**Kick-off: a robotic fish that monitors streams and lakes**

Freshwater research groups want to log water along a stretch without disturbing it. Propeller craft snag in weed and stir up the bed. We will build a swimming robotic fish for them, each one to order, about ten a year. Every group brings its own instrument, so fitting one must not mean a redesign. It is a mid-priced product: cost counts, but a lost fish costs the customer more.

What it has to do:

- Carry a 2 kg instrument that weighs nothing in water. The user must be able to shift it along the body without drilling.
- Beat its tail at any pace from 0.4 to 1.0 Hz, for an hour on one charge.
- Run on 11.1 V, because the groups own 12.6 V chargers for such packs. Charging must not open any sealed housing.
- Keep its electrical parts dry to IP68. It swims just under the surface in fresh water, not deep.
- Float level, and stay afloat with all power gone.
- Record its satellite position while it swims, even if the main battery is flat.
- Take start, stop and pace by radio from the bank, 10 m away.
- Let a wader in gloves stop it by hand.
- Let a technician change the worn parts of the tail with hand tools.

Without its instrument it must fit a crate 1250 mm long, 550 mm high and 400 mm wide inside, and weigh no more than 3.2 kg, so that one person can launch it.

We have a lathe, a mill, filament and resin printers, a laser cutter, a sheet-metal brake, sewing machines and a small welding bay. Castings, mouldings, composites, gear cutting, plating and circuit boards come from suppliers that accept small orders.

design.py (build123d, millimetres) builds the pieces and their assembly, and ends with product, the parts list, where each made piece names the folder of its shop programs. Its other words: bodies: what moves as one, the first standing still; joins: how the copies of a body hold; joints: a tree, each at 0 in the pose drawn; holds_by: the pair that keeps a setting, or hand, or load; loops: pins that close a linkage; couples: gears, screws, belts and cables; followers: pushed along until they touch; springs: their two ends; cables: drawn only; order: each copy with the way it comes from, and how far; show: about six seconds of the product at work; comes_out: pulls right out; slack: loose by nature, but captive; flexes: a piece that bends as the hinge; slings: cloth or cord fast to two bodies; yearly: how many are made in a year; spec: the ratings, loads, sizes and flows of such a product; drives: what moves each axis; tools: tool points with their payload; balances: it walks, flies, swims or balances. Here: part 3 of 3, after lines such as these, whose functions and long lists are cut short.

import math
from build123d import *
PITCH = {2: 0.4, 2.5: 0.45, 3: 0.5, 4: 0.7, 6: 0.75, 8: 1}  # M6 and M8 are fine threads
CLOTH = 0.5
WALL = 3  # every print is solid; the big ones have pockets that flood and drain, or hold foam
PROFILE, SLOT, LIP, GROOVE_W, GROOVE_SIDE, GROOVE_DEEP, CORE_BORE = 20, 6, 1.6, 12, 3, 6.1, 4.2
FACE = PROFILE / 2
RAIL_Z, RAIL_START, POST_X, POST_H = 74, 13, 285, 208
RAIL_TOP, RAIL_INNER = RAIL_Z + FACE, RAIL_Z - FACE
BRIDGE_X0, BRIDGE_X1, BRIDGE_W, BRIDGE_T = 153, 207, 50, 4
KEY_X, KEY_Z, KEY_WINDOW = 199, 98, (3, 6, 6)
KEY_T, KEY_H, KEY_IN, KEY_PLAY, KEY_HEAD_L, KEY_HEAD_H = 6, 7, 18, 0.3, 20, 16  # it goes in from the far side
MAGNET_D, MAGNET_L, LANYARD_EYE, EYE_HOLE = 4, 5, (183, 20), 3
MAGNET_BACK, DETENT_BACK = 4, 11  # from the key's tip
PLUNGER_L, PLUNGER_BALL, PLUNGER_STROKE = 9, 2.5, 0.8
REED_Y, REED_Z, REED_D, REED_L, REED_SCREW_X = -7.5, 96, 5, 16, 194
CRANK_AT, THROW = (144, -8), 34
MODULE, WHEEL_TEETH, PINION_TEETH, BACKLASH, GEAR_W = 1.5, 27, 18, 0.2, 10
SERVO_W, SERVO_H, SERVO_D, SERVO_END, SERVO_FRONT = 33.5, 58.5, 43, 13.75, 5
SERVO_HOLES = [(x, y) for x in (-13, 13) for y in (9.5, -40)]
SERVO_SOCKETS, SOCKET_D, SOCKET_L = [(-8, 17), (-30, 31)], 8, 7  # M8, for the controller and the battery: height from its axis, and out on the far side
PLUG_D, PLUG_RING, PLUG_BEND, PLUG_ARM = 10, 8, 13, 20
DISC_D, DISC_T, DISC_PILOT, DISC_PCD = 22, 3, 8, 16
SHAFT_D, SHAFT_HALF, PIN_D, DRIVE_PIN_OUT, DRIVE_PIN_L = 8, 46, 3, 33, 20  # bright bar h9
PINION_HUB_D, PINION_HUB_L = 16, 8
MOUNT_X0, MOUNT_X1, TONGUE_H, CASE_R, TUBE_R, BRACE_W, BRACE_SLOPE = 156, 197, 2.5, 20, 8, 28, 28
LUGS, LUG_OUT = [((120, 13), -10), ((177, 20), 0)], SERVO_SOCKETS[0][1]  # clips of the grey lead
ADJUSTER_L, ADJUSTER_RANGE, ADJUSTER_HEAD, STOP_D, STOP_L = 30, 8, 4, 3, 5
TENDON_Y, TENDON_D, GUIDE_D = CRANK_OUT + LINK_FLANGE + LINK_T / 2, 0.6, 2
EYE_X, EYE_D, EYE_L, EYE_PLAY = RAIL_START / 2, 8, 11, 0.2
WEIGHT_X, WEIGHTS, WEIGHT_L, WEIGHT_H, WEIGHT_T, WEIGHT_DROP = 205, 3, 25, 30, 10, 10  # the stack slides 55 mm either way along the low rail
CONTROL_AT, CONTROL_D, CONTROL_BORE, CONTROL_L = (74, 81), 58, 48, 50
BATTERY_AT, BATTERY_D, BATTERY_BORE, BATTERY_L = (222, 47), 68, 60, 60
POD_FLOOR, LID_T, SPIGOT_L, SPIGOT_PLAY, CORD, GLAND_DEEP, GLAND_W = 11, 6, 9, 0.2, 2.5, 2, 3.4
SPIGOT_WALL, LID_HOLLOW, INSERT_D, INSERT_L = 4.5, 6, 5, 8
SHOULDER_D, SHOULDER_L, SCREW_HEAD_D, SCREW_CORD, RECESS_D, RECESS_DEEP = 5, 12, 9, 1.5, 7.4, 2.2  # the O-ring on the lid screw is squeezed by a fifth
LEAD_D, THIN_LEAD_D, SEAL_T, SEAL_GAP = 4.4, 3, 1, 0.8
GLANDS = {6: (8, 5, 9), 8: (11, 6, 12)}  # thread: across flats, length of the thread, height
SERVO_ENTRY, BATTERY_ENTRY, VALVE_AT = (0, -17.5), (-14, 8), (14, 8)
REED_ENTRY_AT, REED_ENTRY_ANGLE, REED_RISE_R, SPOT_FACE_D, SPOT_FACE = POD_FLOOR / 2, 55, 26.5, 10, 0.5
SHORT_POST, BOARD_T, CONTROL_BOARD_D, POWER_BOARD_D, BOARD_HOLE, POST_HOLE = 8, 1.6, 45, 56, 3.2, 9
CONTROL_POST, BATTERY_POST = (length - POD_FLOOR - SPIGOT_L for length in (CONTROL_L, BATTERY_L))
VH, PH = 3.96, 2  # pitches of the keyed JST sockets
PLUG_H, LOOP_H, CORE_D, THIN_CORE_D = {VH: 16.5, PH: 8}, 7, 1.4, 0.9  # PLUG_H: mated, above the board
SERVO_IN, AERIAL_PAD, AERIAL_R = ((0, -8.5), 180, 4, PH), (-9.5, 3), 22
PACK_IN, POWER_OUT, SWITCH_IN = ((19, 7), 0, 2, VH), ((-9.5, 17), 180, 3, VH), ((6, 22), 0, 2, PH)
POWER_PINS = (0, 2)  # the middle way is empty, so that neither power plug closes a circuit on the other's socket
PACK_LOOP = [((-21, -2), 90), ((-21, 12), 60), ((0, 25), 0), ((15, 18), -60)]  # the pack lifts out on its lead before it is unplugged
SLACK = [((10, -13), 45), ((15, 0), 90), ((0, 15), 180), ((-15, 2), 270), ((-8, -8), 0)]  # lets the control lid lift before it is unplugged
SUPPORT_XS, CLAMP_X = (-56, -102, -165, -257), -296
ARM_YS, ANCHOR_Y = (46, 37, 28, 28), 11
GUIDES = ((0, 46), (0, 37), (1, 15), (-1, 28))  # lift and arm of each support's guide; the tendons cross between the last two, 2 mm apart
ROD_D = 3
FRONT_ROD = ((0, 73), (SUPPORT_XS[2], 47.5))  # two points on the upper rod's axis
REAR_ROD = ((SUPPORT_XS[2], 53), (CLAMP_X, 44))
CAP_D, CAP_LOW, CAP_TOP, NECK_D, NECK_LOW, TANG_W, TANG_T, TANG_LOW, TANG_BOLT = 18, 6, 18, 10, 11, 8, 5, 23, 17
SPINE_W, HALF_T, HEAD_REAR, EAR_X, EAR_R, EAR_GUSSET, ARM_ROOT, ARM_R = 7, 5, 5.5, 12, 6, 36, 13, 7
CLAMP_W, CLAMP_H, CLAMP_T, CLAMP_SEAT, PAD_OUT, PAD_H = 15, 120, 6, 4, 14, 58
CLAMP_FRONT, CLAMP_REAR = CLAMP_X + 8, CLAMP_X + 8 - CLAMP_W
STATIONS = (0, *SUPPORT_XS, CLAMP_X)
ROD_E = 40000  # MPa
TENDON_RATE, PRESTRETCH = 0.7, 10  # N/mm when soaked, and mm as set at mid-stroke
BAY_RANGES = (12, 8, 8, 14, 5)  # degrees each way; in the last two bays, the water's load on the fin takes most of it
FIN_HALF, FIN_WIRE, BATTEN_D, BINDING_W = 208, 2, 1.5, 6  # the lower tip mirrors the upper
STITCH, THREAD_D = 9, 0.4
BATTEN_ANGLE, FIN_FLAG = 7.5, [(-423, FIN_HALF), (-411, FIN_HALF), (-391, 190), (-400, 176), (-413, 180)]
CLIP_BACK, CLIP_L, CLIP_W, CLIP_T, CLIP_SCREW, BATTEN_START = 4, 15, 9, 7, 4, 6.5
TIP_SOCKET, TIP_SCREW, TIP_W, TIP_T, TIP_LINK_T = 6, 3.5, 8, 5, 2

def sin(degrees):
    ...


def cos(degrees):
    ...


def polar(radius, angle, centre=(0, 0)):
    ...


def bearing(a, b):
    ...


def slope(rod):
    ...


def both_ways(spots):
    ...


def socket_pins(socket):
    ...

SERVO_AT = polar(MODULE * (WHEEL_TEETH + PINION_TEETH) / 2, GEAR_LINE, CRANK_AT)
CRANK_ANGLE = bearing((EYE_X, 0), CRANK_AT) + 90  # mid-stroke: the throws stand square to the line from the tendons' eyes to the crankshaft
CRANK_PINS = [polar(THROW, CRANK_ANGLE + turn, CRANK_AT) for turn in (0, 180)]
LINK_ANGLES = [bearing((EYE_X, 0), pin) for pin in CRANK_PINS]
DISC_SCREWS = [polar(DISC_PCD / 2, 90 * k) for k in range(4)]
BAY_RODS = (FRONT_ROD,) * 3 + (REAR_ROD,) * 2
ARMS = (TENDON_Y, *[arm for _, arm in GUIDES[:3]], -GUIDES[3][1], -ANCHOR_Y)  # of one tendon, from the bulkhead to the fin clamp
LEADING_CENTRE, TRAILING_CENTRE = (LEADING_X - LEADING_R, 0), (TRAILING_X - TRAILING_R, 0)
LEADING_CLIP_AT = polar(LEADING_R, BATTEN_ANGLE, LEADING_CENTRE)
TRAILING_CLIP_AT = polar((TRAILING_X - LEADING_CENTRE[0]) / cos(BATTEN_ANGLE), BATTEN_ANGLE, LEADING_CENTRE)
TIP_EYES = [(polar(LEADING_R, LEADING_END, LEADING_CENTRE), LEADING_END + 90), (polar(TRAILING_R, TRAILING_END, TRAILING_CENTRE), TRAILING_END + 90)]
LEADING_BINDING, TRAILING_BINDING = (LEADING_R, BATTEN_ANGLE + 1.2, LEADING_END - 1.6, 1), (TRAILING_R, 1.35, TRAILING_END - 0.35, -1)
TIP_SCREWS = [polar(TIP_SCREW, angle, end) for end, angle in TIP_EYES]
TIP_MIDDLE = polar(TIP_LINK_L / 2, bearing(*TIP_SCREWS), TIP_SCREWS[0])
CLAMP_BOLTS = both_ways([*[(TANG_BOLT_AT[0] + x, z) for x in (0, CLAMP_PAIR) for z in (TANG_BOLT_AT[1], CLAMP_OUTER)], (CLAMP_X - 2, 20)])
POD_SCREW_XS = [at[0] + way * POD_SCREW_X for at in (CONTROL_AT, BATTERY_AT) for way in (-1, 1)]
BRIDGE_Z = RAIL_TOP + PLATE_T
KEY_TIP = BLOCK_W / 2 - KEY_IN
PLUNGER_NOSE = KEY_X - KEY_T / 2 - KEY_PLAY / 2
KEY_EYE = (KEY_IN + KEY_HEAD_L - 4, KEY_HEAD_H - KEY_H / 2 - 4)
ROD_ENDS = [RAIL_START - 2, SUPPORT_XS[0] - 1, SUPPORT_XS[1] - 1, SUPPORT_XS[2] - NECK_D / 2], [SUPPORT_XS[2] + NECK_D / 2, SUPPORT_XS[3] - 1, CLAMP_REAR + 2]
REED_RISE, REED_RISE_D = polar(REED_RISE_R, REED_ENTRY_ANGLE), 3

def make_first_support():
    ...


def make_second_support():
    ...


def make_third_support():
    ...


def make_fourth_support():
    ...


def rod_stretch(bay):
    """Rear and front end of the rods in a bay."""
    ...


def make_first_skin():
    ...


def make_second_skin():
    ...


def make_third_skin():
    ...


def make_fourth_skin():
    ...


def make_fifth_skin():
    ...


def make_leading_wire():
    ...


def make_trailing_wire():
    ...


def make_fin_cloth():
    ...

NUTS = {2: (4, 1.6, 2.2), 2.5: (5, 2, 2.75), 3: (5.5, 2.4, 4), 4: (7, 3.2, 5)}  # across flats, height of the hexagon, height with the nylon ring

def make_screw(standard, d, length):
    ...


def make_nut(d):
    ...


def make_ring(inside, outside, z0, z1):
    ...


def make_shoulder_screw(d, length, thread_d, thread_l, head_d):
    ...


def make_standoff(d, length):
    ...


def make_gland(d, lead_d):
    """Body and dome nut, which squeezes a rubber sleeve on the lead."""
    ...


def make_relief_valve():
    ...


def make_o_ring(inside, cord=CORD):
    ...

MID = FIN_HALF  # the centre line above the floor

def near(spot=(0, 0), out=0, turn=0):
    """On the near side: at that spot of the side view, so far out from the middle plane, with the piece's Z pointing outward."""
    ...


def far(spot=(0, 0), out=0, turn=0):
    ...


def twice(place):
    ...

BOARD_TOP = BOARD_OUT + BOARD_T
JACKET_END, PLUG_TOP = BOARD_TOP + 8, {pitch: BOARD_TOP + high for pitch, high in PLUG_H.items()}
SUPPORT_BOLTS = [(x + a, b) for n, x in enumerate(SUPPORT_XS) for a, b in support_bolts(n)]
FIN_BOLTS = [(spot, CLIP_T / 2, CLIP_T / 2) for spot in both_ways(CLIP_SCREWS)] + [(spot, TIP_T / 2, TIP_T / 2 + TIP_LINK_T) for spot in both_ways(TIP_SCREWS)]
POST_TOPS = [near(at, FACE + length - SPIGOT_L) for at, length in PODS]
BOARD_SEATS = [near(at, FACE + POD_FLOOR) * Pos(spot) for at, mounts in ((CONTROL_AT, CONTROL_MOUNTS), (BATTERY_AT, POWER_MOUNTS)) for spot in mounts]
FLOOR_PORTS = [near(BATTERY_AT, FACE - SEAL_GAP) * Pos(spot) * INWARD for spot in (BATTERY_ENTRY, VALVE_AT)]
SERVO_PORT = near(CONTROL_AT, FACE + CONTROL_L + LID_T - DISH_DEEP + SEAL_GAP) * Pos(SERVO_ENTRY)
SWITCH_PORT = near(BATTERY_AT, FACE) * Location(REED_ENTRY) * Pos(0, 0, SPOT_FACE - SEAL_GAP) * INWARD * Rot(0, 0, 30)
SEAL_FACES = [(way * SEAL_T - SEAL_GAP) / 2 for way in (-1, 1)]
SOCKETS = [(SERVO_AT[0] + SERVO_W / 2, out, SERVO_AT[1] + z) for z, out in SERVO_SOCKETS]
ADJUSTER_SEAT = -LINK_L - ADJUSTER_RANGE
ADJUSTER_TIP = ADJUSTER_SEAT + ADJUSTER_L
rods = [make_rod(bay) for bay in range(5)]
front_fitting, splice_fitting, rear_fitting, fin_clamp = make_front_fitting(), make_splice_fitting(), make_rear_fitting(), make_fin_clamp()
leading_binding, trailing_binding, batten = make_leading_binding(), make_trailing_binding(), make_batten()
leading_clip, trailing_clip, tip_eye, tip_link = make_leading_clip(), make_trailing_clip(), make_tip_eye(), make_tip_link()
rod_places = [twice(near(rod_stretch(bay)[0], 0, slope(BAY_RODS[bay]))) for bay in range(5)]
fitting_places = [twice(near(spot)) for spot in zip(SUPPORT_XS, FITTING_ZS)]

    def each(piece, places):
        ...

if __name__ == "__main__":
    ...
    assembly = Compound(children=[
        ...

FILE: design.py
        *each(make_standoff(3, SHORT_POST), BOARD_SEATS),  # Board standoff
        *each(make_screw("ISO7380", 3, 6), [seat * Pos(0, 0, SHORT_POST + BOARD_T) for seat in BOARD_SEATS]),  # Board screw
        *each(make_o_ring(SHOULDER_D, SCREW_CORD), [top * Pos(0, 0, SHOULDER_L - RECESS_DEEP + SCREW_CORD / 2) for top in POST_TOPS]),  # Screw O-ring
        *each(make_shoulder_screw(SHOULDER_D, SHOULDER_L, 4, 8, SCREW_HEAD_D), POST_TOPS),  # Lid screw
        *each(make_screw("ISO4762", 3, 20), [far((x, RAIL_Z), FACE - GROOVE_DEEP) for x in POD_SCREW_XS]),  # Pod screw
        FLOOR_PORTS[0] * make_gland(8, LEAD_D),  # Power gland-1
        FLOOR_PORTS[1] * make_relief_valve(),  # Relief valve-1
        SERVO_PORT * make_gland(6, THIN_LEAD_D),  # Control gland-1
        SWITCH_PORT * make_gland(6, THIN_LEAD_D),  # Switch gland-1
        *each(make_ring(8, 11, *SEAL_FACES), FLOOR_PORTS),  # Large seal
        *each(make_ring(6, 8, *SEAL_FACES), [SERVO_PORT, SWITCH_PORT]),  # Small seal
        *each(rods[0], rod_places[0]),  # Front rod root
        *each(rods[1], rod_places[1]),  # Front rod middle
        *each(rods[2], rod_places[2]),  # Front rod end
        *each(rods[3], rod_places[3]),  # Rear rod root
        *each(rods[4], rod_places[4]),  # Rear rod end
        *each(front_fitting, fitting_places[0] + fitting_places[1]),  # Front fitting
        *each(splice_fitting, fitting_places[2]),  # Splice fitting
        *each(rear_fitting, fitting_places[3]),  # Rear fitting
        *each(make_first_support(), twice(near((SUPPORT_XS[0], 0)))),  # First support
        *each(make_second_support(), twice(near((SUPPORT_XS[1], 0)))),  # Second support
        *each(make_third_support(), twice(near((SUPPORT_XS[2], 0)))),  # Third support
        *each(make_fourth_support(), twice(near((SUPPORT_XS[3], 0)))),  # Fourth support
        *each(make_screw("ISO7380", 3, 16), [near(spot, HALF_T) for spot in SUPPORT_BOLTS]),  # Support bolt
        *each(make_nut(3), [far(spot, HALF_T) for spot in SUPPORT_BOLTS]),  # Support nut
        near() * make_first_skin(),  # First skin-1
        near() * make_second_skin(),  # Second skin-1
        near() * make_third_skin(),  # Third skin-1
        near() * make_fourth_skin(),  # Fourth skin-1
        near() * make_fifth_skin(),  # Fifth skin-1
        *each(fin_clamp, twice(near())),  # Fin clamp
        *each(make_screw("ISO4762", 2.5, 12), [near(spot, CLAMP_SEAT) for spot in CLAMP_BOLTS]),  # Clamp bolt
        *each(make_nut(2.5), [far(spot, CLAMP_SEAT) for spot in CLAMP_BOLTS]),  # Clamp nut
        near(out=-CLOTH / 2) * make_fin_cloth(),  # Fin cloth-1
        near(LEADING_CENTRE) * make_leading_wire(),  # Leading wire-1
        near(TRAILING_CENTRE) * make_trailing_wire(),  # Trailing wire-1
        *each(leading_binding, twice(near(LEADING_CENTRE))),  # Leading binding
        *each(trailing_binding, twice(near(TRAILING_CENTRE))),  # Trailing binding
        *each(batten, [place for way in (1, -1) for place in twice(near(TRAILING_CLIP_AT, way * (CLOTH + BATTEN_D) / 2, BATTEN_ANGLE) * Pos(BATTEN_START + 0.1, 0, 0))]),  # Batten
        *each(leading_clip, twice(near(LEADING_CLIP_AT, 0, BATTEN_ANGLE + 180))),  # Leading clip
        *each(trailing_clip, twice(near(TRAILING_CLIP_AT, 0, BATTEN_ANGLE))),  # Trailing clip
        *each(tip_eye, [place for end, angle in TIP_EYES for place in twice(near(end, 0, angle))]),  # Tip eye
        *each(tip_link, [far((TIP_MIDDLE[0], way * TIP_MIDDLE[1]), 0, way * bearing(*TIP_SCREWS)) for way in (1, -1)]),  # Tip link
        *each(make_screw("ISO7045", 2, 10), [near(spot, head) for spot, head, _ in FIN_BOLTS]),  # Fin bolt
        *each(make_nut(2), [far(spot, nut) for spot, _, nut in FIN_BOLTS]),  # Fin nut
        *each(make_screw("ISO7045", 2, 8), [near(spot, CLOTH / 2) for spot in both_ways([TIP_MIDDLE])]),  # Cloth bolt
        *each(make_nut(2), [far(spot, TIP_T / 2 + TIP_LINK_T) for spot in both_ways([TIP_MIDDLE])]),  # Cloth nut
    ])


def copies(name, *numbers):
    return [f"{name}-{n}" for n in numbers]


def upto(name, count):
    return copies(name, *range(1, count + 1))


def made(name, material, finish, **more):
    return {name: {"folder": name.lower().replace(" ", "_"), "material": material, "finish": finish, **more}}


def bought(name, what, material="stainless steel 316", finish="stainless steel", **more):
    return {name: {"bought": what, "material": material, "finish": finish, **more}}


def thread(male, d, z0, z1, spot=(0, 0)):
    return {"male": male, "d": d, "pitch": PITCH[d], "from": [*spot, z0], "to": [*spot, z1]}


def hammer_nut(name, d):
    return bought(name, f"hammer nut for profile 20, slot 6, M{d}, stainless", grams=1.2, threads=[thread(False, d, 1.3, -3.1)])


def spring_pin(name, length):
    return bought(name, f"slotted spring pin ISO 8752 {PIN_D} x {length}, heavy duty, stainless", "stainless spring steel 301", grams=round(0.033 * length, 2), flexible=True)


def standoff(name, d, length):
    across, female = NUTS[d][0], min(3 * d, length - 2)
    return bought(name, f"male-female hexagon standoff M{d} x {length} + {2 * d}, {across:g} across flats, brass", "brass", "brass", grams=round(0.0073 * across**2 * length, 1), threads=[thread(True, d, -1.5 * PITCH[d], -2 * d), thread(False, d, length, length - female)])


def gland(name, d, finish, grams):
    return bought(name, f"cable gland M{d} x {PITCH[d]:g}, IP68, with rubber sleeve", "PBT-GF30", finish, grams=grams, threads=[thread(True, d, 0, -GLANDS[d][1])])


def rod(bay):
    """The stretches of a rod are parts of one bought length."""
    ends = ROD_ENDS[bay // 3]
    length = (ends[0] - ends[-1]) / cos(slope(BAY_RODS[bay]))
    return bought(ROD_NAMES[bay], f"pultruded fibreglass rod {ROD_D} x {length:.0f}, in one uncut length", "fibreglass", "white plastic", flexible=True, grams=round(0.0016 * ROD_D**2 * math.dist(*rod_stretch(bay)), 1))


def put(names, way=None, travel=40):
    step = {"put": [names] if isinstance(names, str) else names}
    return {**step, "from": list(way), "travel": travel} if way else step


def in_place(names, how):
    return {**put(names), "in_place": how}


def washed(name, way, *numbers):
    return [put(copies(f"{name} {piece}", *numbers), way) for piece in ("washer", "screw")]


def heading(angle):
    return cos(angle), 0, sin(angle)


def point(x, y, z):
    return [x, y, MID + z]


NEAR, FAR, FORE, AFT, ABOVE, BELOW = (0, -1, 0), (0, 1, 0), (1, 0, 0), (-1, 0, 0), (0, 0, 1), (0, 0, -1)
BLACK, WHITE, BLUE, GREEN, RED, DARK_STEEL = "#17181c plastic", "#e4e4e6 plastic", "#1f78d1 plastic", "#22a35c plastic", "#b81c2a fabric", "blackened steel"
RED_FOAM, BLUE_FOAM, WHITE_FOAM = "#8e1822 foam", "#1f78d1 foam", "#e4e4e6 foam"
SERVO = "sealed servo IP68, 33.5 x 58.5 x 46, turns on and on, 12 V 4.5 A, 6.4 N m, 67 rpm, with encoder, driver and two M8 sockets"
DETENT = "ball plunger M4 x 9, slot, stainless, 4 to 9 N"
ORDINALS = ("First", "Second", "Third", "Fourth", "Fifth")
ROD_NAMES = ("Front rod root", "Front rod middle", "Front rod end", "Rear rod root", "Rear rod end")
TAIL = ("frame", "first support", "second support", "third support", "fourth support", "fin")
HOLDERS = (["Near bulkhead-1"] * 2, copies("Front fitting", 1, 2), copies("Front fitting", 3, 4), upto("Splice fitting", 2), upto("Rear fitting", 2), ["Fin clamp-1"] * 2)
SIDE_NAMES = (("near", -1), ("far", 1))

REACH = math.dist((EYE_X, 0), CRANK_AT)
PULL = [round(REACH + way * (THROW + 0.1) - math.hypot(REACH, THROW), 1) for way in (-1, 1)]
GEAR_RATIO, PEAK_TORQUE = WHEEL_TEETH / PINION_TEETH, 3.7

# A bay bends by pull x mean arm x free length / EI; behind the crossing the arm counts against the front. The crank's stroke and
# the set stretch go into these bends and into the tendon: in air, 18 N bends the bays by 8.7, 4.8, 4.5, -1.7 and -1.6 degrees.
BAYS = list(zip([0, *[x - NECK_D / 2 for x in SUPPORT_XS]], [*[x + NECK_D / 2 for x in SUPPORT_XS], CLAMP_FRONT]))
MEAN_ARMS = [(a + b) / 2 for a, b in zip(ARMS, ARMS[1:])]
RODS_EI = 2 * ROD_E * math.pi * ROD_D**4 / 64
BEND_PER_N = [arm * (front - rear) / RODS_EI for arm, (front, rear) in zip(MEAN_ARMS, BAYS)]
FULL_PULL = (PULL[1] + PRESTRETCH) / (1 / TENDON_RATE + sum(bend * arm for bend, arm in zip(BEND_PER_N, MEAN_ARMS)))
BEND_PER_MM = [math.degrees(bend * FULL_PULL) / THROW for bend in BEND_PER_N]
BAY_TENDONS = (0, 1, 1, 0, 0)


def tendon(n):
    """From its stop in the link, through the eye and the supports, across the fourth bay, to its stop behind the fin clamp."""
    (name, way), angle = SIDE_NAMES[n], LINK_ANGLES[n]
    on_link = [polar(-back, angle, CRANK_PINS[n]) for back in (-ADJUSTER_TIP - STOP_L, ADJUSTER_HEAD - ADJUSTER_SEAT)]
    run = [[f"{name} link", point(x, way * TENDON_Y, z), heading(angle + 180)] for x, z in on_link]
    run += [[f"{name} eye", point(x, way * TENDON_Y, z), heading(angle + 180)] for x, z in (polar(3, angle, (EYE_X, 0)), polar(-3, angle, (EYE_X, 0)))]
    exits = [(x - SPINE_W / 2, way * arm, -way * GUIDES[2][0] * (k in (3, 4))) for k, (x, arm) in enumerate(zip(STATIONS, ARMS))]
    entries = [(x + SPINE_W, y, z) for x, y, z in exits]
    for bay in range(5):
        chord = [b - a for a, b in zip(exits[bay], entries[bay + 1])]
        run += [[TAIL[bay], point(*exits[bay]), chord], [TAIL[bay + 1], point(*entries[bay + 1]), chord]]
    run += [["fin", point(CLAMP_REAR - STOP_L, -way * ANCHOR_Y, 0), AFT]]
    return {"d": TENDON_D, "finish": "white plastic", "through": run}


def lead(d, finish, *stops):
    return {"d": d, "finish": finish, "through": [["frame", point(*spot), way] for spot, way in stops]}


def in_pod(at, spot, out):
    return at[0] + spot[0], -out, at[1] + spot[1]

def in_plug(at, socket, n):
    return [(in_pod(at, socket_pins(socket)[n], out), FAR) for out in (PLUG_TOP[socket[3]], BOARD_TOP)]


def plugged(spot, socket, n):
    """A core that rises at that spot in the battery pod, turns over, and goes down through a plug to its pin."""
    pin, top = socket_pins(socket)[n], PLUG_TOP[socket[3]]
    radius, angle = math.dist(spot, pin) / 2, bearing(spot, pin)
    crest = in_pod(BATTERY_AT, polar(radius, angle, spot), top + min(radius, LOOP_H))
    return [(in_pod(BATTERY_AT, spot, top), NEAR), (crest, heading(angle)), *in_plug(BATTERY_AT, socket, n)]


def looped(at, path, out):
    return [(in_pod(at, spot, out), heading(angle)) for spot, angle in path]


def in_jacket(spot, n, count, d):
    return polar(d / 2 / sin(180 / count), 360 * n / count + REED_ENTRY_ANGLE + 90, spot)


def pack_core(n, colour):
    return lead(CORE_D, f"{colour} plastic", *looped(BATTERY_AT, PACK_LOOP, PLUG_TOP[VH] + LOOP_H - n * CORE_D), *in_plug(BATTERY_AT, PACK_IN, n))


def switch_core(n):
    spot = in_jacket(REED_RISE, n, 2, THIN_CORE_D)
    return lead(THIN_CORE_D, "white plastic", REED_RUN[-1], (in_pod(BATTERY_AT, spot, FACE + REED_ENTRY_AT + 4), NEAR), *plugged(spot, SWITCH_IN, n))


def servo_core(n, colour):
    """From the lid, round the post, to its plug."""
    loop = looped(CONTROL_AT, SLACK, PLUG_TOP[PH] + 4 + n * THIN_CORE_D)
    return lead(THIN_CORE_D, f"{colour} plastic", (in_pod(CONTROL_AT, in_jacket(SERVO_ENTRY, n, 4, THIN_CORE_D), SERVO_JACKET_END), FAR), *loop, *in_plug(CONTROL_AT, SERVO_IN, n))


def power_core(n, colour):
    spot = in_jacket(BATTERY_ENTRY, n, 2, CORE_D)
    return lead(CORE_D, f"{colour} plastic", (in_pod(BATTERY_AT, spot, JACKET_END), NEAR), *plugged(spot, POWER_OUT, POWER_PINS[n]))


def aerial():
    """A quarter wave of wire, laid round the inside of the control pod."""
    turn = looped(CONTROL_AT, [(polar(AERIAL_R, angle), angle + 90) for angle in (215, 290, 10, 90, 170)], FACE + CONTROL_L - SPIGOT_L - 2)
    return lead(THIN_CORE_D, "white plastic", *[(in_pod(CONTROL_AT, AERIAL_PAD, out), NEAR) for out in (BOARD_TOP, BOARD_TOP + 4)], *turn)


def in_lug(n, beyond):
    spot, angle = LUGS[n]
    x, z = polar(beyond, angle, spot)
    return (x, LUG_OUT, z), heading(angle)


def plug_end(n, above=0):
    x, y, z = SOCKETS[n]
    return (x + PLUG_BEND, y, z + PLUG_ARM + above), BELOW


def lanyard():
    """Ties the key to the bridge."""
    (x, y), z = LANYARD_EYE, BRIDGE_Z + BRIDGE_T + 3
    eye = [["key", point(KEY_X + way * KEY_T / 2, KEY_TIP + KEY_EYE[0], KEY_Z + KEY_EYE[1]), FORE] for way in (-1, 1)]
    cord = lead(1.5, "white plastic", ((x + WALL, y, z), AFT), ((x - WALL, y, z), AFT), ((x - 16, y + 22, z - 4), FAR), ((x - 4, y + 38, z - 4), FORE))
    return {**cord, "through": cord["through"] + eye}


def seam(centre, binding, way):
    """Whip stitches through a binding and round its edge wire."""
    radius, start, end, inward = binding
    steps = 2 * round(math.radians(end - start) * radius / STITCH)
    turns = [(radius - inward * (BINDING_W - 1), NEAR), (radius + inward * (FIN_WIRE / 2 + CLOTH + THREAD_D / 2), FAR)]
    spots = [(polar(turns[n % 2][0], way * (start + (end - start) * n / steps), centre), turns[n % 2][1]) for n in range(1, steps)]
    return {"d": THREAD_D, "finish": "white fabric", "through": [["fin", point(x, 0, z), across] for (x, z), across in spots]}


SERVO_JACKET_END = FACE + CONTROL_L - SPIGOT_L + LID_HOLLOW - 1
POWER_RUN = [(in_pod(BATTERY_AT, BATTERY_ENTRY, JACKET_END), FAR), (in_pod(BATTERY_AT, BATTERY_ENTRY, -FACE), FAR), plug_end(1, 44), plug_end(1)]
SERVO_RUN = [
    (in_pod(CONTROL_AT, SERVO_ENTRY, SERVO_JACKET_END), NEAR), (in_pod(CONTROL_AT, SERVO_ENTRY, FACE + CONTROL_L + LID_T + GLANDS[6][2]), NEAR),
    ((82, -88, 49), (3, 0, -5)), ((89, -72, 35), FAR), ((89, -24, 38), FAR), ((90, 1, 42), FAR), ((100, LUG_OUT, 25), (1, 0, -1.2)), in_lug(0, -3), in_lug(0, 3),
    ((CRANK_AT[0], LUG_OUT, 13), (1, 0, 0.15)), in_lug(1, -3), in_lug(1, 3), ((MOUNT_X1, LUG_OUT, 21.5), FORE), plug_end(0),
]
REED_RUN = [
    ((BRIDGE_X1, REED_Y, REED_Z), FORE), ((228, -10, REED_Z + 5), (1, -0.2, 0.2)), ((250, -15, 97), (0.6, 0, -1)),
    *[(in_pod(BATTERY_AT, polar(r, REED_ENTRY_ANGLE), FACE + REED_ENTRY_AT), heading(REED_ENTRY_ANGLE + 180)) for r in (BATTERY_D / 2 + GLANDS[6][2], REED_RISE_R + 4)],
]


def pod_steps(name, board, n, on_lid):
    """Each pod is wired and leak-tested on the bench. Its post and standoffs go in with threadlocker; its lid screw and O-rings are greased."""
    lid = {"group": f"{name} lid", "steps": [put(f"{name} lid-1"), *on_lid, put(f"{name} O-ring-1", FAR, 15), put(f"Screw O-ring-{n}", NEAR, 15)]}
    pair = (2 * n - 1, 2 * n)
    inside = [put(copy, NEAR, 70) for copy in ([f"Pod insert-{n}", *copies("Board standoff", *pair)], f"{name} standoff-1", f"{board} board-1", copies("Board screw", *pair))]
    return [*inside, *[put("Battery pack-1", NEAR, 70)] * (name == "Battery"), lid, put(f"@{name} lid", NEAR), put(f"Lid screw-{n}", NEAR)]


def threaded_on(rod, *names):
    """One after the other, from the rear along the upper rod."""
    return [put(f"{name}-{n}", heading(180 + slope(rod)), 190) for name, n in names]


product = {
    "name": "Tendon-driven robotic fish, 1.1 m",
    "yearly": 10,
    "balances": True,
    "pieces": {
        **made("Top rail", "aluminium 6063-T6", "aluminium"),
        **made("Low rail", "aluminium 6063-T6", "aluminium"),
        **made("Post", "aluminium 6063-T6", "aluminium"),
        **bought("Corner bracket", "corner bracket 20 x 20 x 17 for profile 20, die-cast", "aluminium A380", "aluminium", grams=6.5),
        **hammer_nut("Corner nut", 4),
        **bought("Corner screw", "ISO7380 M4x8", finish=DARK_STEEL),
        **made("Nose plate", "acrylic", "clear"),
        **made("Nose cheek", "PETG", WHITE),
        **made("Cheek float", "foam", WHITE_FOAM),
        **hammer_nut("Cheek nut", 4),
        **bought("Cheek washer", "ISO7089 M4", finish=DARK_STEEL),
        **bought("Cheek screw", "ISO7380 M4x10", finish=DARK_STEEL),
        **bought("Nose bolt", "ISO7380 M4x35", finish=DARK_STEEL),
        **bought("Nose nut", "ISO10511 M4"),
        **made("Dorsal plate", "acrylic", "clear"),
        **made("Dorsal packer", "plywood", "walnut"),
        **made("Dorsal bracket", "PETG", WHITE),
        **hammer_nut("Bracket nut", 3),
        **bought("Bracket screw", "ISO4762 M3x8", finish=DARK_STEEL),
        **bought("Dorsal bolt", "ISO4762 M3x30", finish=DARK_STEEL),
        **bought("Dorsal nut", "ISO10511 M3"),
        **made("Logger hood", "PETG", WHITE),
        **bought("Position logger", "GNSS position logger, potted, 42 x 20 x 8, with its own battery", "resin", WHITE, grams=12),
        **bought("Hood insert", "INSERT M2x4", "brass", "brass"),
        **bought("Hood screw", "ISO7045 M2x6"),
        **made("Side plate", "acrylic", "clear"),
        **made("Bridge", "PETG", WHITE),
        **hammer_nut("Bridge nut", 4),
        **bought("Bridge screw", "ISO7380 M4x12", finish=DARK_STEEL),
        **bought("Plate bolt", "ISO7380 M3x12"),
        **bought("Plate nut", "ISO10511 M3"),
        **bought("Reed switch", "reed switch, potted, 5 x 16, normally open, 0.5 A, with lead", "PBT-GF30", BLACK, grams=2),
        **bought("Switch insert", "INSERT M3x4", "brass", "brass"),
        **bought("Plunger insert", "INSERT M4x8", "brass", "brass"),
        **bought("Switch screw", "ISO4026 M3x5", finish=DARK_STEEL),
        **bought("Plunger body", DETENT, grams=0.67, threads=[thread(True, 4, -PLUNGER_L, 0)]),
        **bought("Plunger ball", DETENT, grams=0.06),
        **made("Magnet key", "PETG", WHITE),
        **bought("Key magnet", f"rod magnet {MAGNET_D} x {MAGNET_L}, neodymium, epoxy coated", "neodymium", BLACK, grams=0.5),
        **made("Motor mount", "PETG", BLACK),
        **made("Brace float", "foam", "black foam"),
        **made("Gear cover", "PETG", BLACK),
        **bought("Mount insert", "INSERT M4x8", "brass", "brass"),
        **bought("Cover dowel", "ISO2338 3x12"),
        **bought("Cover screw", "ISO7380 M4x25"),
        **hammer_nut("Leg nut", 4),
        **bought("Leg screw", "ISO7380 M4x20"),
        **bought("Servo case", SERVO, "aluminium 6061-T6", "black paint", grams=177, threads=[
            *[thread(False, 2.5, *ends, spot) for ends in ((0, -7), (-SERVO_D, 7 - SERVO_D)) for spot in SERVO_HOLES],
            *[{"male": True, "d": SOCKET_D, "pitch": PITCH[SOCKET_D], **{end: [SERVO_W / 2 + x, y, -SERVO_FRONT - out] for end, x in (("from", 0), ("to", SOCKET_L))}} for y, out in SERVO_SOCKETS],
        ]),
        **bought("Servo output", SERVO, grams=8, threads=[thread(False, 2.5, DISC_T, 0.2, spot) for spot in DISC_SCREWS]),
        # The servo, wheel and crank screws and the crank pins go in with a threadlocker that is safe on plastics.
        **bought("Servo screw", "ISO4762 M2.5x8"),
        # Acetal on stainless steel runs in water without grease; the wheel's teeth bear 11 MPa at the rated torque.
        **made("Servo wheel", "acetal (POM)", BLACK),
        **bought("Wheel washer", "ISO7089 M2.5"),
        **bought("Wheel screw", "ISO7380 M2.5x16"),
        **bought("Servo plug", "moulded cable plug M8, angled, 4 keyed contacts, 5 A, IP68", "PBT-GF30", BLACK, grams=5, threads=[thread(False, SOCKET_D, 1, SOCKET_L)]),
        **made("Crank guard", "acrylic", "clear"),
        **bought("Guard screw", "ISO7380 M2.5x8"),
        **made("Crankshaft", "stainless steel 316", "stainless steel"),
        **made("Crank pinion", "stainless steel 316", "stainless steel"),
        **spring_pin("Pinion pin", PINION_HUB_D),
        **bought("Shaft bush", "flanged plain bush 8 x 10 x 5.5, flange 15, acetal with PTFE, for use under water", "acetal (POM)", "dark grey plastic", grams=0.4),
        **spring_pin("Drive pin", DRIVE_PIN_L),
        "Near crank": {"folder": "crank", "material": "PETG", "finish": "#7db7d8 plastic"},
        "Far crank": {"folder": "crank", "material": "PETG", "finish": BLACK},
        **bought("Crank screw", "ISO4762 M4x10", finish=DARK_STEEL),
        **bought("Crank insert", "INSERT M3x8", "brass", "brass"),
        **bought("Crank pin", "shoulder screw 4 x 10, M3, stainless", finish=DARK_STEEL, grams=2.1, threads=[thread(True, 3, -1.5, -7)]),
        **made("Link", "PETG", WHITE),
        **bought("Link bush", "flanged plain bush 4 x 5.5 x 6, flange 9.5, acetal with PTFE, for use under water", "acetal (POM)", "dark grey plastic", grams=0.2),
        **bought("Tendon nut", "ISO10511 M4", finish=DARK_STEEL),
        **bought("Tendon screw", f"hollow cable adjuster M4 x {ADJUSTER_L}, knurled head, stainless", finish=DARK_STEEL, grams=3.8, threads=[thread(True, 4, 0, -ADJUSTER_L)]),
        **{name: {"bought": f"crimped stop sleeve {STOP_D} x {STOP_L} for {TENDON_D} mm monofilament", "material": "aluminium 5052-H32", "finish": "aluminium", "grams": 0.1} for name in ("Link stop", "Fin stop")},
        **made("Tendon eye", "acetal (POM)", BLACK),
        **made("Near bulkhead", "PETG", BLACK),
        **made("Far bulkhead", "PETG", BLACK),
        **hammer_nut("Flange nut", 4),
        **bought("Flange washer", "ISO7089 M4", finish=DARK_STEEL),
        **bought("Flange screw", "ISO7380 M4x10", finish=DARK_STEEL),
        **bought("Bulkhead bolt", "ISO4762 M3x25", finish=DARK_STEEL),
        **bought("Bulkhead nut", "ISO10511 M3"),
        # The floats are rigid closed-cell foam of 50 kg/m3; the pack's pad is soft.
        **made("Core float", "foam", RED_FOAM),
        **made("Near float", "foam", RED_FOAM),
        **made("Belly float", "foam", RED_FOAM),
        **made("Far float", "foam", RED_FOAM),
        **made("Pouch", "fabric", RED),
        **made("Inner float", "foam", BLUE_FOAM),
        **made("Outer float", "foam", BLUE_FOAM),
        **made("Shoulder float", "foam", "black foam"),
        **made("Back float", "foam", BLUE_FOAM),
        **made("Crest float", "foam", BLUE_FOAM),
        **made("Trim weight", "stainless steel 316", "stainless steel"),
        **hammer_nut("Weight nut", 4),
        **bought("Weight washer", "ISO7089 M4"),
        **bought("Weight screw", "ISO7380 M4x35"),
        **made("Control pod", "ABS", BLUE),
        **made("Control lid", "ABS", BLUE),
        **bought("Lid dowel", "ISO2338 2x8"),
        **bought("Control O-ring", "ORING 44x2.5", "rubber NBR", "black rubber"),
        **bought("Pod band", "silicone band 56 x 6 x 1", "silicone", "#a82a32 plastic", grams=1.2),
        **made("Control board", "FR4", "green"),
        **standoff("Control standoff", 4, CONTROL_POST),
        **made("Battery pod", "ABS", BLUE),
        **made("Battery lid", "ABS", BLUE),
        **bought("Battery O-ring", "ORING 56x2.5", "rubber NBR", "black rubber"),
        **bought("Battery pack", "lithium-ion battery pack 3S1P 18350, 11.1 V 1.1 Ah 10 A, with protection and balancing board, which reads its own thermistor", "PVC", "yellow plastic", grams=85),
        **made("Pack pad", "foam", "black foam"),
        **made("Power board", "FR4", "green"),
        **standoff("Battery standoff", 4, BATTERY_POST),
        **bought("Pod insert", "INSERT M4x8", "brass", "brass"),
        **standoff("Board standoff", 3, SHORT_POST),
        **bought("Board screw", "ISO7380 M3x6"),
        **bought("Screw O-ring", "ORING 5x1.5", "rubber NBR", "black rubber"),
        **bought("Lid screw", f"shoulder screw {SHOULDER_D} x {SHOULDER_L}, M4, stainless", finish=DARK_STEEL, grams=4.4, threads=[thread(True, 4, -3 * PITCH[4], -8)]),
        **bought("Pod screw", "ISO4762 M3x20"),
        **gland("Power gland", 8, BLACK, 1.5),
        **bought("Relief valve", "pressure relief valve M8 x 1, IP68, opens outward at 0.35 bar", "acetal (POM)", BLACK, grams=2, threads=[thread(True, 8, 0, -GLANDS[8][1])]),
        **gland("Control gland", 6, BLACK, 0.7),
        **gland("Switch gland", 6, WHITE, 0.7),
        **bought("Large seal", "flat sealing ring 8 x 11 x 1, nitrile", "rubber NBR", "black rubber", grams=0.06),
        **bought("Small seal", "flat sealing ring 6 x 8 x 1, nitrile", "rubber NBR", "black rubber", grams=0.03),
        **{name: entry for bay in range(5) for name, entry in rod(bay).items()},
        **made("Front fitting", "PETG", GREEN),
        **made("Splice fitting", "PETG", GREEN),
        **made("Rear fitting", "PETG", GREEN),
        **made("First support", "PETG", BLACK),
        **made("Second support", "PETG", BLACK),
        **made("Third support", "PETG", BLACK),
        **made("Fourth support", "PETG", BLACK),
        **bought("Support bolt", "ISO7380 M3x16"),
        **bought("Support nut", "ISO10511 M3"),
        **made("First skin", "fabric", RED),
        **made("Second skin", "fabric", RED),
        **made("Third skin", "fabric", RED),
        **made("Fourth skin", "fabric", RED),
        **made("Fifth skin", "fabric", RED),
        **made("Fin clamp", "PETG", WHITE),
        **bought("Clamp bolt", "ISO4762 M2.5x12", finish=DARK_STEEL),
        **bought("Clamp nut", "ISO10511 M2.5"),
        **made("Fin cloth", "fabric", RED),
        **made("Leading wire", "stainless spring steel 301", "stainless steel"),
        **made("Trailing wire", "stainless spring steel 301", "stainless steel"),
        **bought("Leading binding", "polyester bias binding tape 18 mm, 165 long", "fabric", RED, grams=0.8),
        **bought("Trailing binding", "polyester bias binding tape 18 mm, 140 long", "fabric", RED, grams=0.7),
        **made("Batten", "stainless spring steel 301", "stainless steel"),
        **made("Leading clip", "PETG", BLACK),
        **made("Trailing clip", "PETG", BLACK),
        **made("Tip eye", "PETG", BLACK),
        **made("Tip link", "PETG", BLACK),
        **bought("Fin bolt", "ISO7045 M2x10"),
        **bought("Fin nut", "ISO10511 M2"),
        **bought("Cloth bolt", "ISO7045 M2x8"),
        **bought("Cloth nut", "ISO10511 M2"),
    },
    "bodies": {
        "frame": ["Post-1"],
        "crank": ["Crankshaft-1", "Crank pinion-1", "Pinion pin-1", "Near crank-1", "Far crank-1", *upto("Drive pin", 2), *upto("Crank screw", 2), *upto("Crank insert", 4), *upto("Crank pin", 2)],
        "servo output": ["Servo output-1", "Servo wheel-1", *upto("Wheel washer", 4), *upto("Wheel screw", 4)],
        **{f"{name} eye": [f"Tendon eye-{n}"] for n, (name, _) in enumerate(SIDE_NAMES, 1)},
        **{f"{name} link": [f"{piece}-{n}" for piece in ("Link", "Link bush", "Tendon nut", "Tendon screw", "Link stop")] for n, (name, _) in enumerate(SIDE_NAMES, 1)},
        **{TAIL[n + 1]: [*upto(f"{ORDINALS[n]} support", 2), *HOLDERS[n + 1], *upto(ROD_NAMES[n], 2), *[f"{piece}-{4 * n + k}" for piece in ("Support bolt", "Support nut") for k in (1, 2, 3, 4)], *[f"{ORDINALS[bay]} skin-1" for bay in ((0,), (1,), (2, 3), ())[n]]] for n in range(4)},
        "fin": [*upto("Fin clamp", 2), *upto("Fin stop", 2), *upto("Clamp bolt", 10), *upto("Clamp nut", 10), *upto(ROD_NAMES[4], 2), "Fifth skin-1", "Fin cloth-1", "Leading wire-1", "Trailing wire-1", *upto("Batten", 4), *upto("Tip eye", 4), *upto("Fin bolt", 8), *upto("Fin nut", 8), *[copy for name in ("Leading binding", "Trailing binding", "Leading clip", "Trailing clip", "Tip link", "Cloth bolt", "Cloth nut") for copy in upto(name, 2)]],
        "key": ["Magnet key-1", "Key magnet-1"],
        "detent": ["Plunger ball-1"],
    },
    "joins": [
        # The inserts are knurled and melted in, not pressed cold
        *[[copy, "Motor mount-1", "press"] for copy in (*upto("Mount insert", 3), *upto("Cover dowel", 2), "Shaft bush-2")],
        *[[copy, "Gear cover-1", "press"] for copy in copies("Shaft bush", 1, 3)],
        ["Pinion pin-1", "Crank pinion-1", "press"],
        ["Pinion pin-1", "Crankshaft-1", "press"],
        *[[copy, "Crankshaft-1", "press"] for copy in upto("Drive pin", 2)],
        *[[copy, "Near crank-1" if n < 2 else "Far crank-1", "press"] for n, copy in enumerate(upto("Crank insert", 4))],
        *[[f"Link bush-{n}", f"Link-{n}", "press"] for n in (1, 2)],
        *[[f"Pod insert-{n}", f"{name} pod-1", "press"] for n, name in ((1, "Control"), (2, "Battery"))],
        *[[copy, "Logger hood-1", "press"] for copy in upto("Hood insert", 3)],
        *[[copy, "Bridge-1", "press"] for copy in ("Switch insert-1", "Plunger insert-1")],
        ["Key magnet-1", "Magnet key-1", "glue"],
        ["Lid dowel-1", "Control pod-1", "glue"],
        ["Pack pad-1", "Battery lid-1", "glue"],
        *[[copy, "Core float-1", "glue"] for copy in ("Near float-1", "Far float-1")],
        *[["Belly float-1", other, "glue"] for other in ("Near float-1", "Pouch-1")],
        ["Far float-1", "Pouch-1", "glue"],
        *[[copy, "Motor mount-1", "glue"] for copy in ("Brace float-1", "Shoulder float-1")],
        *[[f"Cheek float-{n}", f"Nose cheek-{n}", "glue"] for n in (1, 2)],
        *[["Inner float-1", other, "glue"] for other in ("Top rail-1", "Post-1", "Outer float-1")],
        *[["Back float-1", other, "glue"] for other in ("Top rail-1", "Back float-2")],
        *[[copy, "Dorsal plate-1", "glue"] for copy in upto("Crest float", 2)],
        # Only the fittings are bonded on the rods; bulkhead, supports and fin clamp come off with their bolts.
        *[[f"{ROD_NAMES[bay]}-{k + 1}", HOLDERS[bay + 1][k], "glue"] for bay in range(4) for k in (0, 1)],
        *[[f"{ROD_NAMES[bay]}-1", HOLDERS[bay][0], "glue"] for bay in range(1, 5)],  # the lower rods are held likewise
        ["Fourth skin-1", "Third support-2", "glue"],  # no bolt passes through this panel; contact cement on its tabs keeps it in place
        *[[copy, "Fin cloth-1", "sew"] for copy in upto("Leading binding", 2) + upto("Trailing binding", 2)],
        *[[copy, "Leading wire-1" if n < 2 else "Trailing wire-1", "glue"] for n, copy in enumerate(upto("Tip eye", 4))],
        *[[copy, f"{edge} wire-1", "glue"] for edge in ("Leading", "Trailing") for copy in upto(f"{edge} clip", 2)],
    ],
    "joints": [
        {"name": "crank", "type": "hinge", "on": "frame", "moves": "crank", "at": point(CRANK_AT[0], 0, CRANK_AT[1]), "axis": FAR},
        {"name": "servo output", "type": "hinge", "on": "frame", "moves": "servo output", "at": point(SERVO_AT[0], 0, SERVO_AT[1]), "axis": FAR},
        *[{"name": f"{name} eye", "type": "hinge", "on": "frame", "moves": f"{name} eye", "at": point(EYE_X, way * TENDON_Y, 0), "axis": FAR, "slack": True} for name, way in SIDE_NAMES],
        # Each link hangs on its tendon, which runs in and out through the eye.
        *[{"name": f"{name} tendon", "type": "slide", "on": f"{name} eye", "moves": f"{name} link", "at": point(EYE_X, way * TENDON_Y, 0), "axis": heading(angle), "range": PULL, "slack": True} for (name, way), angle in zip(SIDE_NAMES, LINK_ANGLES)],
        *[{"name": f"bay {bay + 1}", "type": "hinge", "on": TAIL[bay], "moves": TAIL[bay + 1], "at": point(sum(BAYS[bay]) / 2, 0, 0), "axis": ABOVE, "range": [-swing, swing], "flexes": f"{ROD_NAMES[bay]}-1"} for bay, swing in enumerate(BAY_RANGES)],
        {"name": "key", "type": "slide", "on": "frame", "moves": "key", "at": point(KEY_X, 0, KEY_Z), "axis": FAR, "range": [0, KEY_IN + 2], "comes_out": True, "holds_by": ["Plunger ball-1", "Magnet key-1"]},
        {"name": "detent", "type": "slide", "on": "frame", "moves": "detent", "at": point(PLUNGER_NOSE, KEY_TIP + DETENT_BACK, KEY_Z), "axis": AFT, "range": [0, PLUNGER_STROKE]},
    ],
    "loops": [{"between": [f"{name} link", "crank"], "at": point(x, way * TENDON_Y, z), "axis": FAR} for (name, way), (x, z) in zip(SIDE_NAMES, CRANK_PINS)],
    "couples": [
        {"follows": "servo output", "drive": "crank", "ratio": -1 / GEAR_RATIO, "between": ["Servo wheel-1", "Crank pinion-1"]},
        *[{"follows": f"bay {bay + 1}", "drive": f"{SIDE_NAMES[n][0]} tendon", "ratio": -SIDE_NAMES[n][1] * ratio, "cable": True} for bay, (n, ratio) in enumerate(zip(BAY_TENDONS, BEND_PER_MM))],
    ],
    "followers": [{"joint": "detent", "between": ["Plunger ball-1", "Magnet key-1"], "toward": -1}],
    "springs": [{"copy": f"{ROD_NAMES[bay]}-2", **{end: [TAIL[bay + k], point(x, 0, -z)] for k, (end, (x, z)) in enumerate(zip(("from", "to"), rod_stretch(bay)[::-1]))}} for bay in range(5)],
    "slings": [[f"{ORDINALS[bay]} skin-1", TAIL[bay], TAIL[bay + 1]] for bay in (0, 1, 2, 4)],
    # At the pack's 11.1 V, after the gears; 440 degrees a second are left at the rated torque. Swimming takes 0.3 N m, and 0.5 at its peaks.
    "drives": [{"joint": "crank", "by": ["Servo case-1", "Servo output-1"], "rated": 0.75, "peak": PEAK_TORQUE, "speed": 550}],
    "tools": [{"on": "Low rail-1", "at": point(CRANK_AT[0], 0, -RAIL_TOP), "payload_kg": 2}],  # an instrument that weighs nothing in water, on hammer nuts in the rail's lower slot
    # Rails and what they feed:
    #   11.1 V, 5 A: pack -> power board J1 (two-way VH) -> 5 A fuse -> MOSFET -> J3 (three-way VH) -> black two-core lead, 0.75 mm2 -> lower M8 socket of the servo
    #   Servo (motor, driver and encoder in one case; 4.5 A at stall; no brake): it reports its current, voltage and heat over RS-485
    #   11.1 V, 0.2 A, and RS-485: upper M8 socket of the servo -> grey four-core lead -> control board J1, where a TVS array guards both bus lines
    #   3.3 V, 0.15 A: regulator on the control board -> controller with 433 MHz radio, RS-485 driver, temperature sensor, log memory
    #   Radio: starts and stops the beat, sets its tempo and reads the log; the fish stands still until it is told to start, and stops if the link is lost
    #   Stall: the controller stops the servo once it has reported more than 2 A for half a second
    #   Stop: the magnet key closes the reed switch, whose white lead goes to power board J2 and holds the MOSFET on; pulling the key cuts the drive
    #   Charging: the black lead's plug goes on a 12.6 V, 1 A charger, with the key in; no pod is opened
    #   The position logger runs on its own cell
    "cables": [
        tendon(0),
        tendon(1),
        lanyard(),
        lead(LEAD_D, "black rubber", *POWER_RUN),
        lead(THIN_LEAD_D, "grey plastic", *SERVO_RUN),
        lead(THIN_LEAD_D, "white plastic", *REED_RUN),
        *[core(n, colour) for core in (pack_core, power_core) for n, colour in enumerate(("red", "black"))],
        *[switch_core(n) for n in (0, 1)],
        *[servo_core(n, colour) for n, colour in enumerate(("red", "black", "yellow", "blue"))],
        aerial(),
        *[seam(*edge, way) for edge in ((LEADING_CENTRE, LEADING_BINDING), (TRAILING_CENTRE, TRAILING_BINDING)) for way in (1, -1)],
    ],
    "order": [
        put("Post-1"),
        put(["Corner nut-4", *copies("Cheek nut", 2, 4)], BELOW, 70),
        put(["Corner nut-3", *copies("Cheek nut", 1, 3)], ABOVE, 40),
        *[step for n, rail in ((1, "Top rail-1"), (2, "Low rail-1")) for step in (put(rail, AFT), put(f"Corner nut-{n}", AFT, 270), put(f"Corner bracket-{n}", NEAR), put(f"Corner screw-{n}", ABOVE, 15), put(f"Corner screw-{n + 2}", AFT, 15))],
        put([*upto("Bridge nut", 2), *upto("Leg nut", 2), *upto("Bracket nut", 4), *upto("Flange nut", 4), "Weight nut-1"], AFT, 210),
        {"group": "drive", "steps": [
            put("Motor mount-1"), put([*upto("Mount insert", 3), *upto("Cover dowel", 2)], NEAR), put(["Shaft bush-2", "Brace float-1"], FAR),
            put(["Servo case-1", "Servo output-1"], FAR), put(upto("Servo screw", 4), NEAR), put("Servo wheel-1", NEAR), *washed("Wheel", NEAR, 1, 2, 3, 4),
        ]},
        put("@drive", AFT, 200),
        {"group": "shaft", "steps": [put("Crankshaft-1"), put("Crank pinion-1", NEAR, 60), put("Pinion pin-1", heading(CRANK_ANGLE))]},
        put("@shaft", NEAR, 80),
        {"group": "cover", "steps": [put("Gear cover-1"), put(copies("Shaft bush", 1, 3), NEAR)]},
        put("@cover", NEAR),
        put([*upto("Cover screw", 3), *upto("Leg screw", 2)], NEAR),
        put(upto("Drive pin", 2), heading(CRANK_ANGLE + 180), 30),
        put("Crank guard-1", FAR), put(upto("Guard screw", 2), FAR),
        *[step for n, name, way in ((1, "Near", NEAR), (2, "Far", FAR)) for step in (
            {"group": f"{name} crank", "steps": [put(f"{name} crank-1"), put(copies("Crank insert", 2 * n - 1, 2 * n), way)]}, put(f"@{name} crank", way), put(f"Crank screw-{n}", way),
            {"group": f"{name} link", "steps": [put(f"Link-{n}"), put(f"Link bush-{n}", [-v for v in way]), put(f"Tendon nut-{n}", way), put(f"Link stop-{n}", heading(LINK_ANGLES[n - 1] + 180)), put(f"Tendon screw-{n}", heading(LINK_ANGLES[n - 1] + 180))]}, put(f"@{name} link", way), put(f"Crank pin-{n}", way),
        )],
        *[{"group": f"{edge} edge", "steps": [put(f"{edge} wire-1"), *[put(f"Tip eye-{2 * k + n}", heading(way * TIP_EYES[k][1]), 15) for n, way in ((1, 1), (2, -1))]]} for k, edge in enumerate(("Leading", "Trailing"))],
        {"group": "fin", "steps": [
            put("Fin cloth-1"), put("@Leading edge", NEAR), put("@Trailing edge", NEAR),
            in_place(upto("Leading binding", 2) + upto("Trailing binding", 2), "wound"),  # the bindings are folded round their wires and sewn
            put(upto("Tip link", 2), FAR), put(copies("Batten", 1, 4), NEAR), put(copies("Batten", 2, 3), FAR),
            *[put(f"{edge} clip-{n}", heading(way * BATTEN_ANGLE + turn), 25) for edge, turn in (("Leading", 0), ("Trailing", 180)) for n, way in ((1, 1), (2, -1))],
            put(upto("Fin bolt", 8) + upto("Cloth bolt", 2), NEAR), put(upto("Fin nut", 8) + upto("Cloth nut", 2), FAR),
        ]},
        # The tail is built on the bench from ready-sewn panels. The supports square the fittings and, as the rods converge, place them;
        # the epoxy goes into their sockets last.
        {"group": "tail", "steps": [
            put([f"{name}-1" for name in ROD_NAMES[:3]]),
            *threaded_on(FRONT_ROD, ("First skin", 1), ("Front fitting", 1), ("Second skin", 1), ("Front fitting", 3), ("Third skin", 1), ("Splice fitting", 1)),
            put([f"{name}-1" for name in ROD_NAMES[3:]], heading(180 + slope(REAR_ROD)), 20),
            *threaded_on(REAR_ROD, ("Fourth skin", 1), ("Rear fitting", 1), ("Fifth skin", 1)),
            put([f"{ordinal} support-2" for ordinal in ORDINALS[:4]], FAR),
            put([*copies("Front fitting", 2, 4), "Splice fitting-2", "Rear fitting-2"], NEAR),
            put([f"{ordinal} support-1" for ordinal in ORDINALS[:4]], NEAR), put(upto("Support bolt", 16), NEAR), put(upto("Support nut", 16), FAR),
            put([f"{name}-2" for name in ROD_NAMES[:3]], heading(-slope(FRONT_ROD)), 190),
            put([f"{name}-2" for name in ROD_NAMES[3:]], heading(180 - slope(REAR_ROD)), 150),
            put("Fin clamp-2", FAR), put("@fin", NEAR), put("Fin clamp-1", NEAR), put(upto("Clamp nut", 10), FAR), put(upto("Clamp bolt", 10), NEAR),
        ]},
        put("Far bulkhead-1", FAR), *washed("Flange", FAR, 3, 4), put("@tail", NEAR), put("Core float-1", NEAR),
        put("Near bulkhead-1", NEAR), *washed("Flange", NEAR, 1, 2), put(upto("Bulkhead nut", 2), FAR), put(upto("Bulkhead bolt", 2), NEAR),
        put("Tendon eye-1", NEAR), put("Tendon eye-2", FAR), put(upto("Fin stop", 2), AFT, 5),
        put("Near float-1", NEAR), put("Belly float-1", NEAR), put("Far float-1", FAR), in_place("Pouch-1", "wound"),  # the pouch is folded round its floats
        {"group": "control pod", "steps": [
            put("Control pod-1"), put("Lid dowel-1", NEAR), put("Pod band-1", FAR, 25),
            *pod_steps("Control", "Control", 1, [put("Small seal-1", NEAR), put("Control gland-1", NEAR)]),
        ]},
        {"group": "battery pod", "steps": [
            put("Battery pod-1"), put(upto("Large seal", 2), FAR), put(["Power gland-1", "Relief valve-1"], FAR),
            *[put(copy, heading(REED_ENTRY_ANGLE)) for copy in ("Small seal-2", "Switch gland-1")],
            *pod_steps("Battery", "Power", 2, [put("Pack pad-1", FAR, 20)]),
        ]},
        put("@control pod", NEAR), put("@battery pod", NEAR), put(upto("Pod screw", 4), FAR), put("Servo plug-1", FORE, 15),
        *[{"group": f"cheek {n}", "steps": [put(f"Nose cheek-{n}"), put(f"Cheek float-{n}", way)]} for n, way in ((1, FAR), (2, NEAR))],
        put("@cheek 2", FAR), *washed("Cheek", FAR, 3, 4), put("Nose plate-1", NEAR), put("@cheek 1", NEAR), *washed("Cheek", NEAR, 1, 2),
        put(upto("Nose bolt", 3), NEAR), put(upto("Nose nut", 3), FAR),
        {"group": "key", "steps": [put("Magnet key-1"), put("Key magnet-1", FORE)]},
        {"group": "bridge", "steps": [
            put("Bridge-1"), put("Switch insert-1", NEAR, 10), put("Plunger insert-1", AFT, 15),
            put(upto("Side plate", 2), BELOW), put(upto("Plate bolt", 4), ABOVE), put(upto("Plate nut", 4), BELOW),
            put("@key", FAR), put(["Plunger body-1", "Plunger ball-1"], AFT, 15),  # the plunger is set against the key, with threadlocker
        ]},
        put("@bridge", ABOVE), put(upto("Bridge screw", 2), ABOVE), put("Reed switch-1", FORE, 20), put("Switch screw-1", NEAR),
        {"group": "dorsal", "steps": [put("Logger hood-1"), put(upto("Hood insert", 3), FAR), put("Position logger-1", FAR), put("Dorsal plate-1", FAR), put(upto("Hood screw", 3), FAR), put("Crest float-1", NEAR), put("Crest float-2", FAR)]},
        put(copies("Dorsal bracket", 1, 2), ABOVE, 60), put(copies("Bracket screw", 1, 2), NEAR), put(copies("Dorsal packer", 1, 2), FAR), put("@dorsal", ABOVE),
        put(copies("Dorsal packer", 3, 4), FAR), put(copies("Dorsal bracket", 3, 4), FAR), put(copies("Bracket screw", 3, 4), FAR), put(upto("Dorsal nut", 2), FAR), put(upto("Dorsal bolt", 2), NEAR),
        *[put(copy, FAR) for copy in ("Inner float-1", "Outer float-1", "Shoulder float-1", *upto("Back float", 2), *upto("Trim weight", WEIGHTS))], *washed("Weight", FAR, 1),
        put("Servo plug-2", FORE, 15),  # the battery is plugged in last
    ],
    "show": [{"move": {"crank": 1440}, "seconds": 6, "steady": True}, {"move": {"key": KEY_IN - 3}, "seconds": 0.5}],
    "spec": {"grams": 2400, "size": [1100, None, None], "volts": 11.1, "ip": 68, "loads": [{"joint": "crank", "newton_metres": PEAK_TORQUE}]},
}
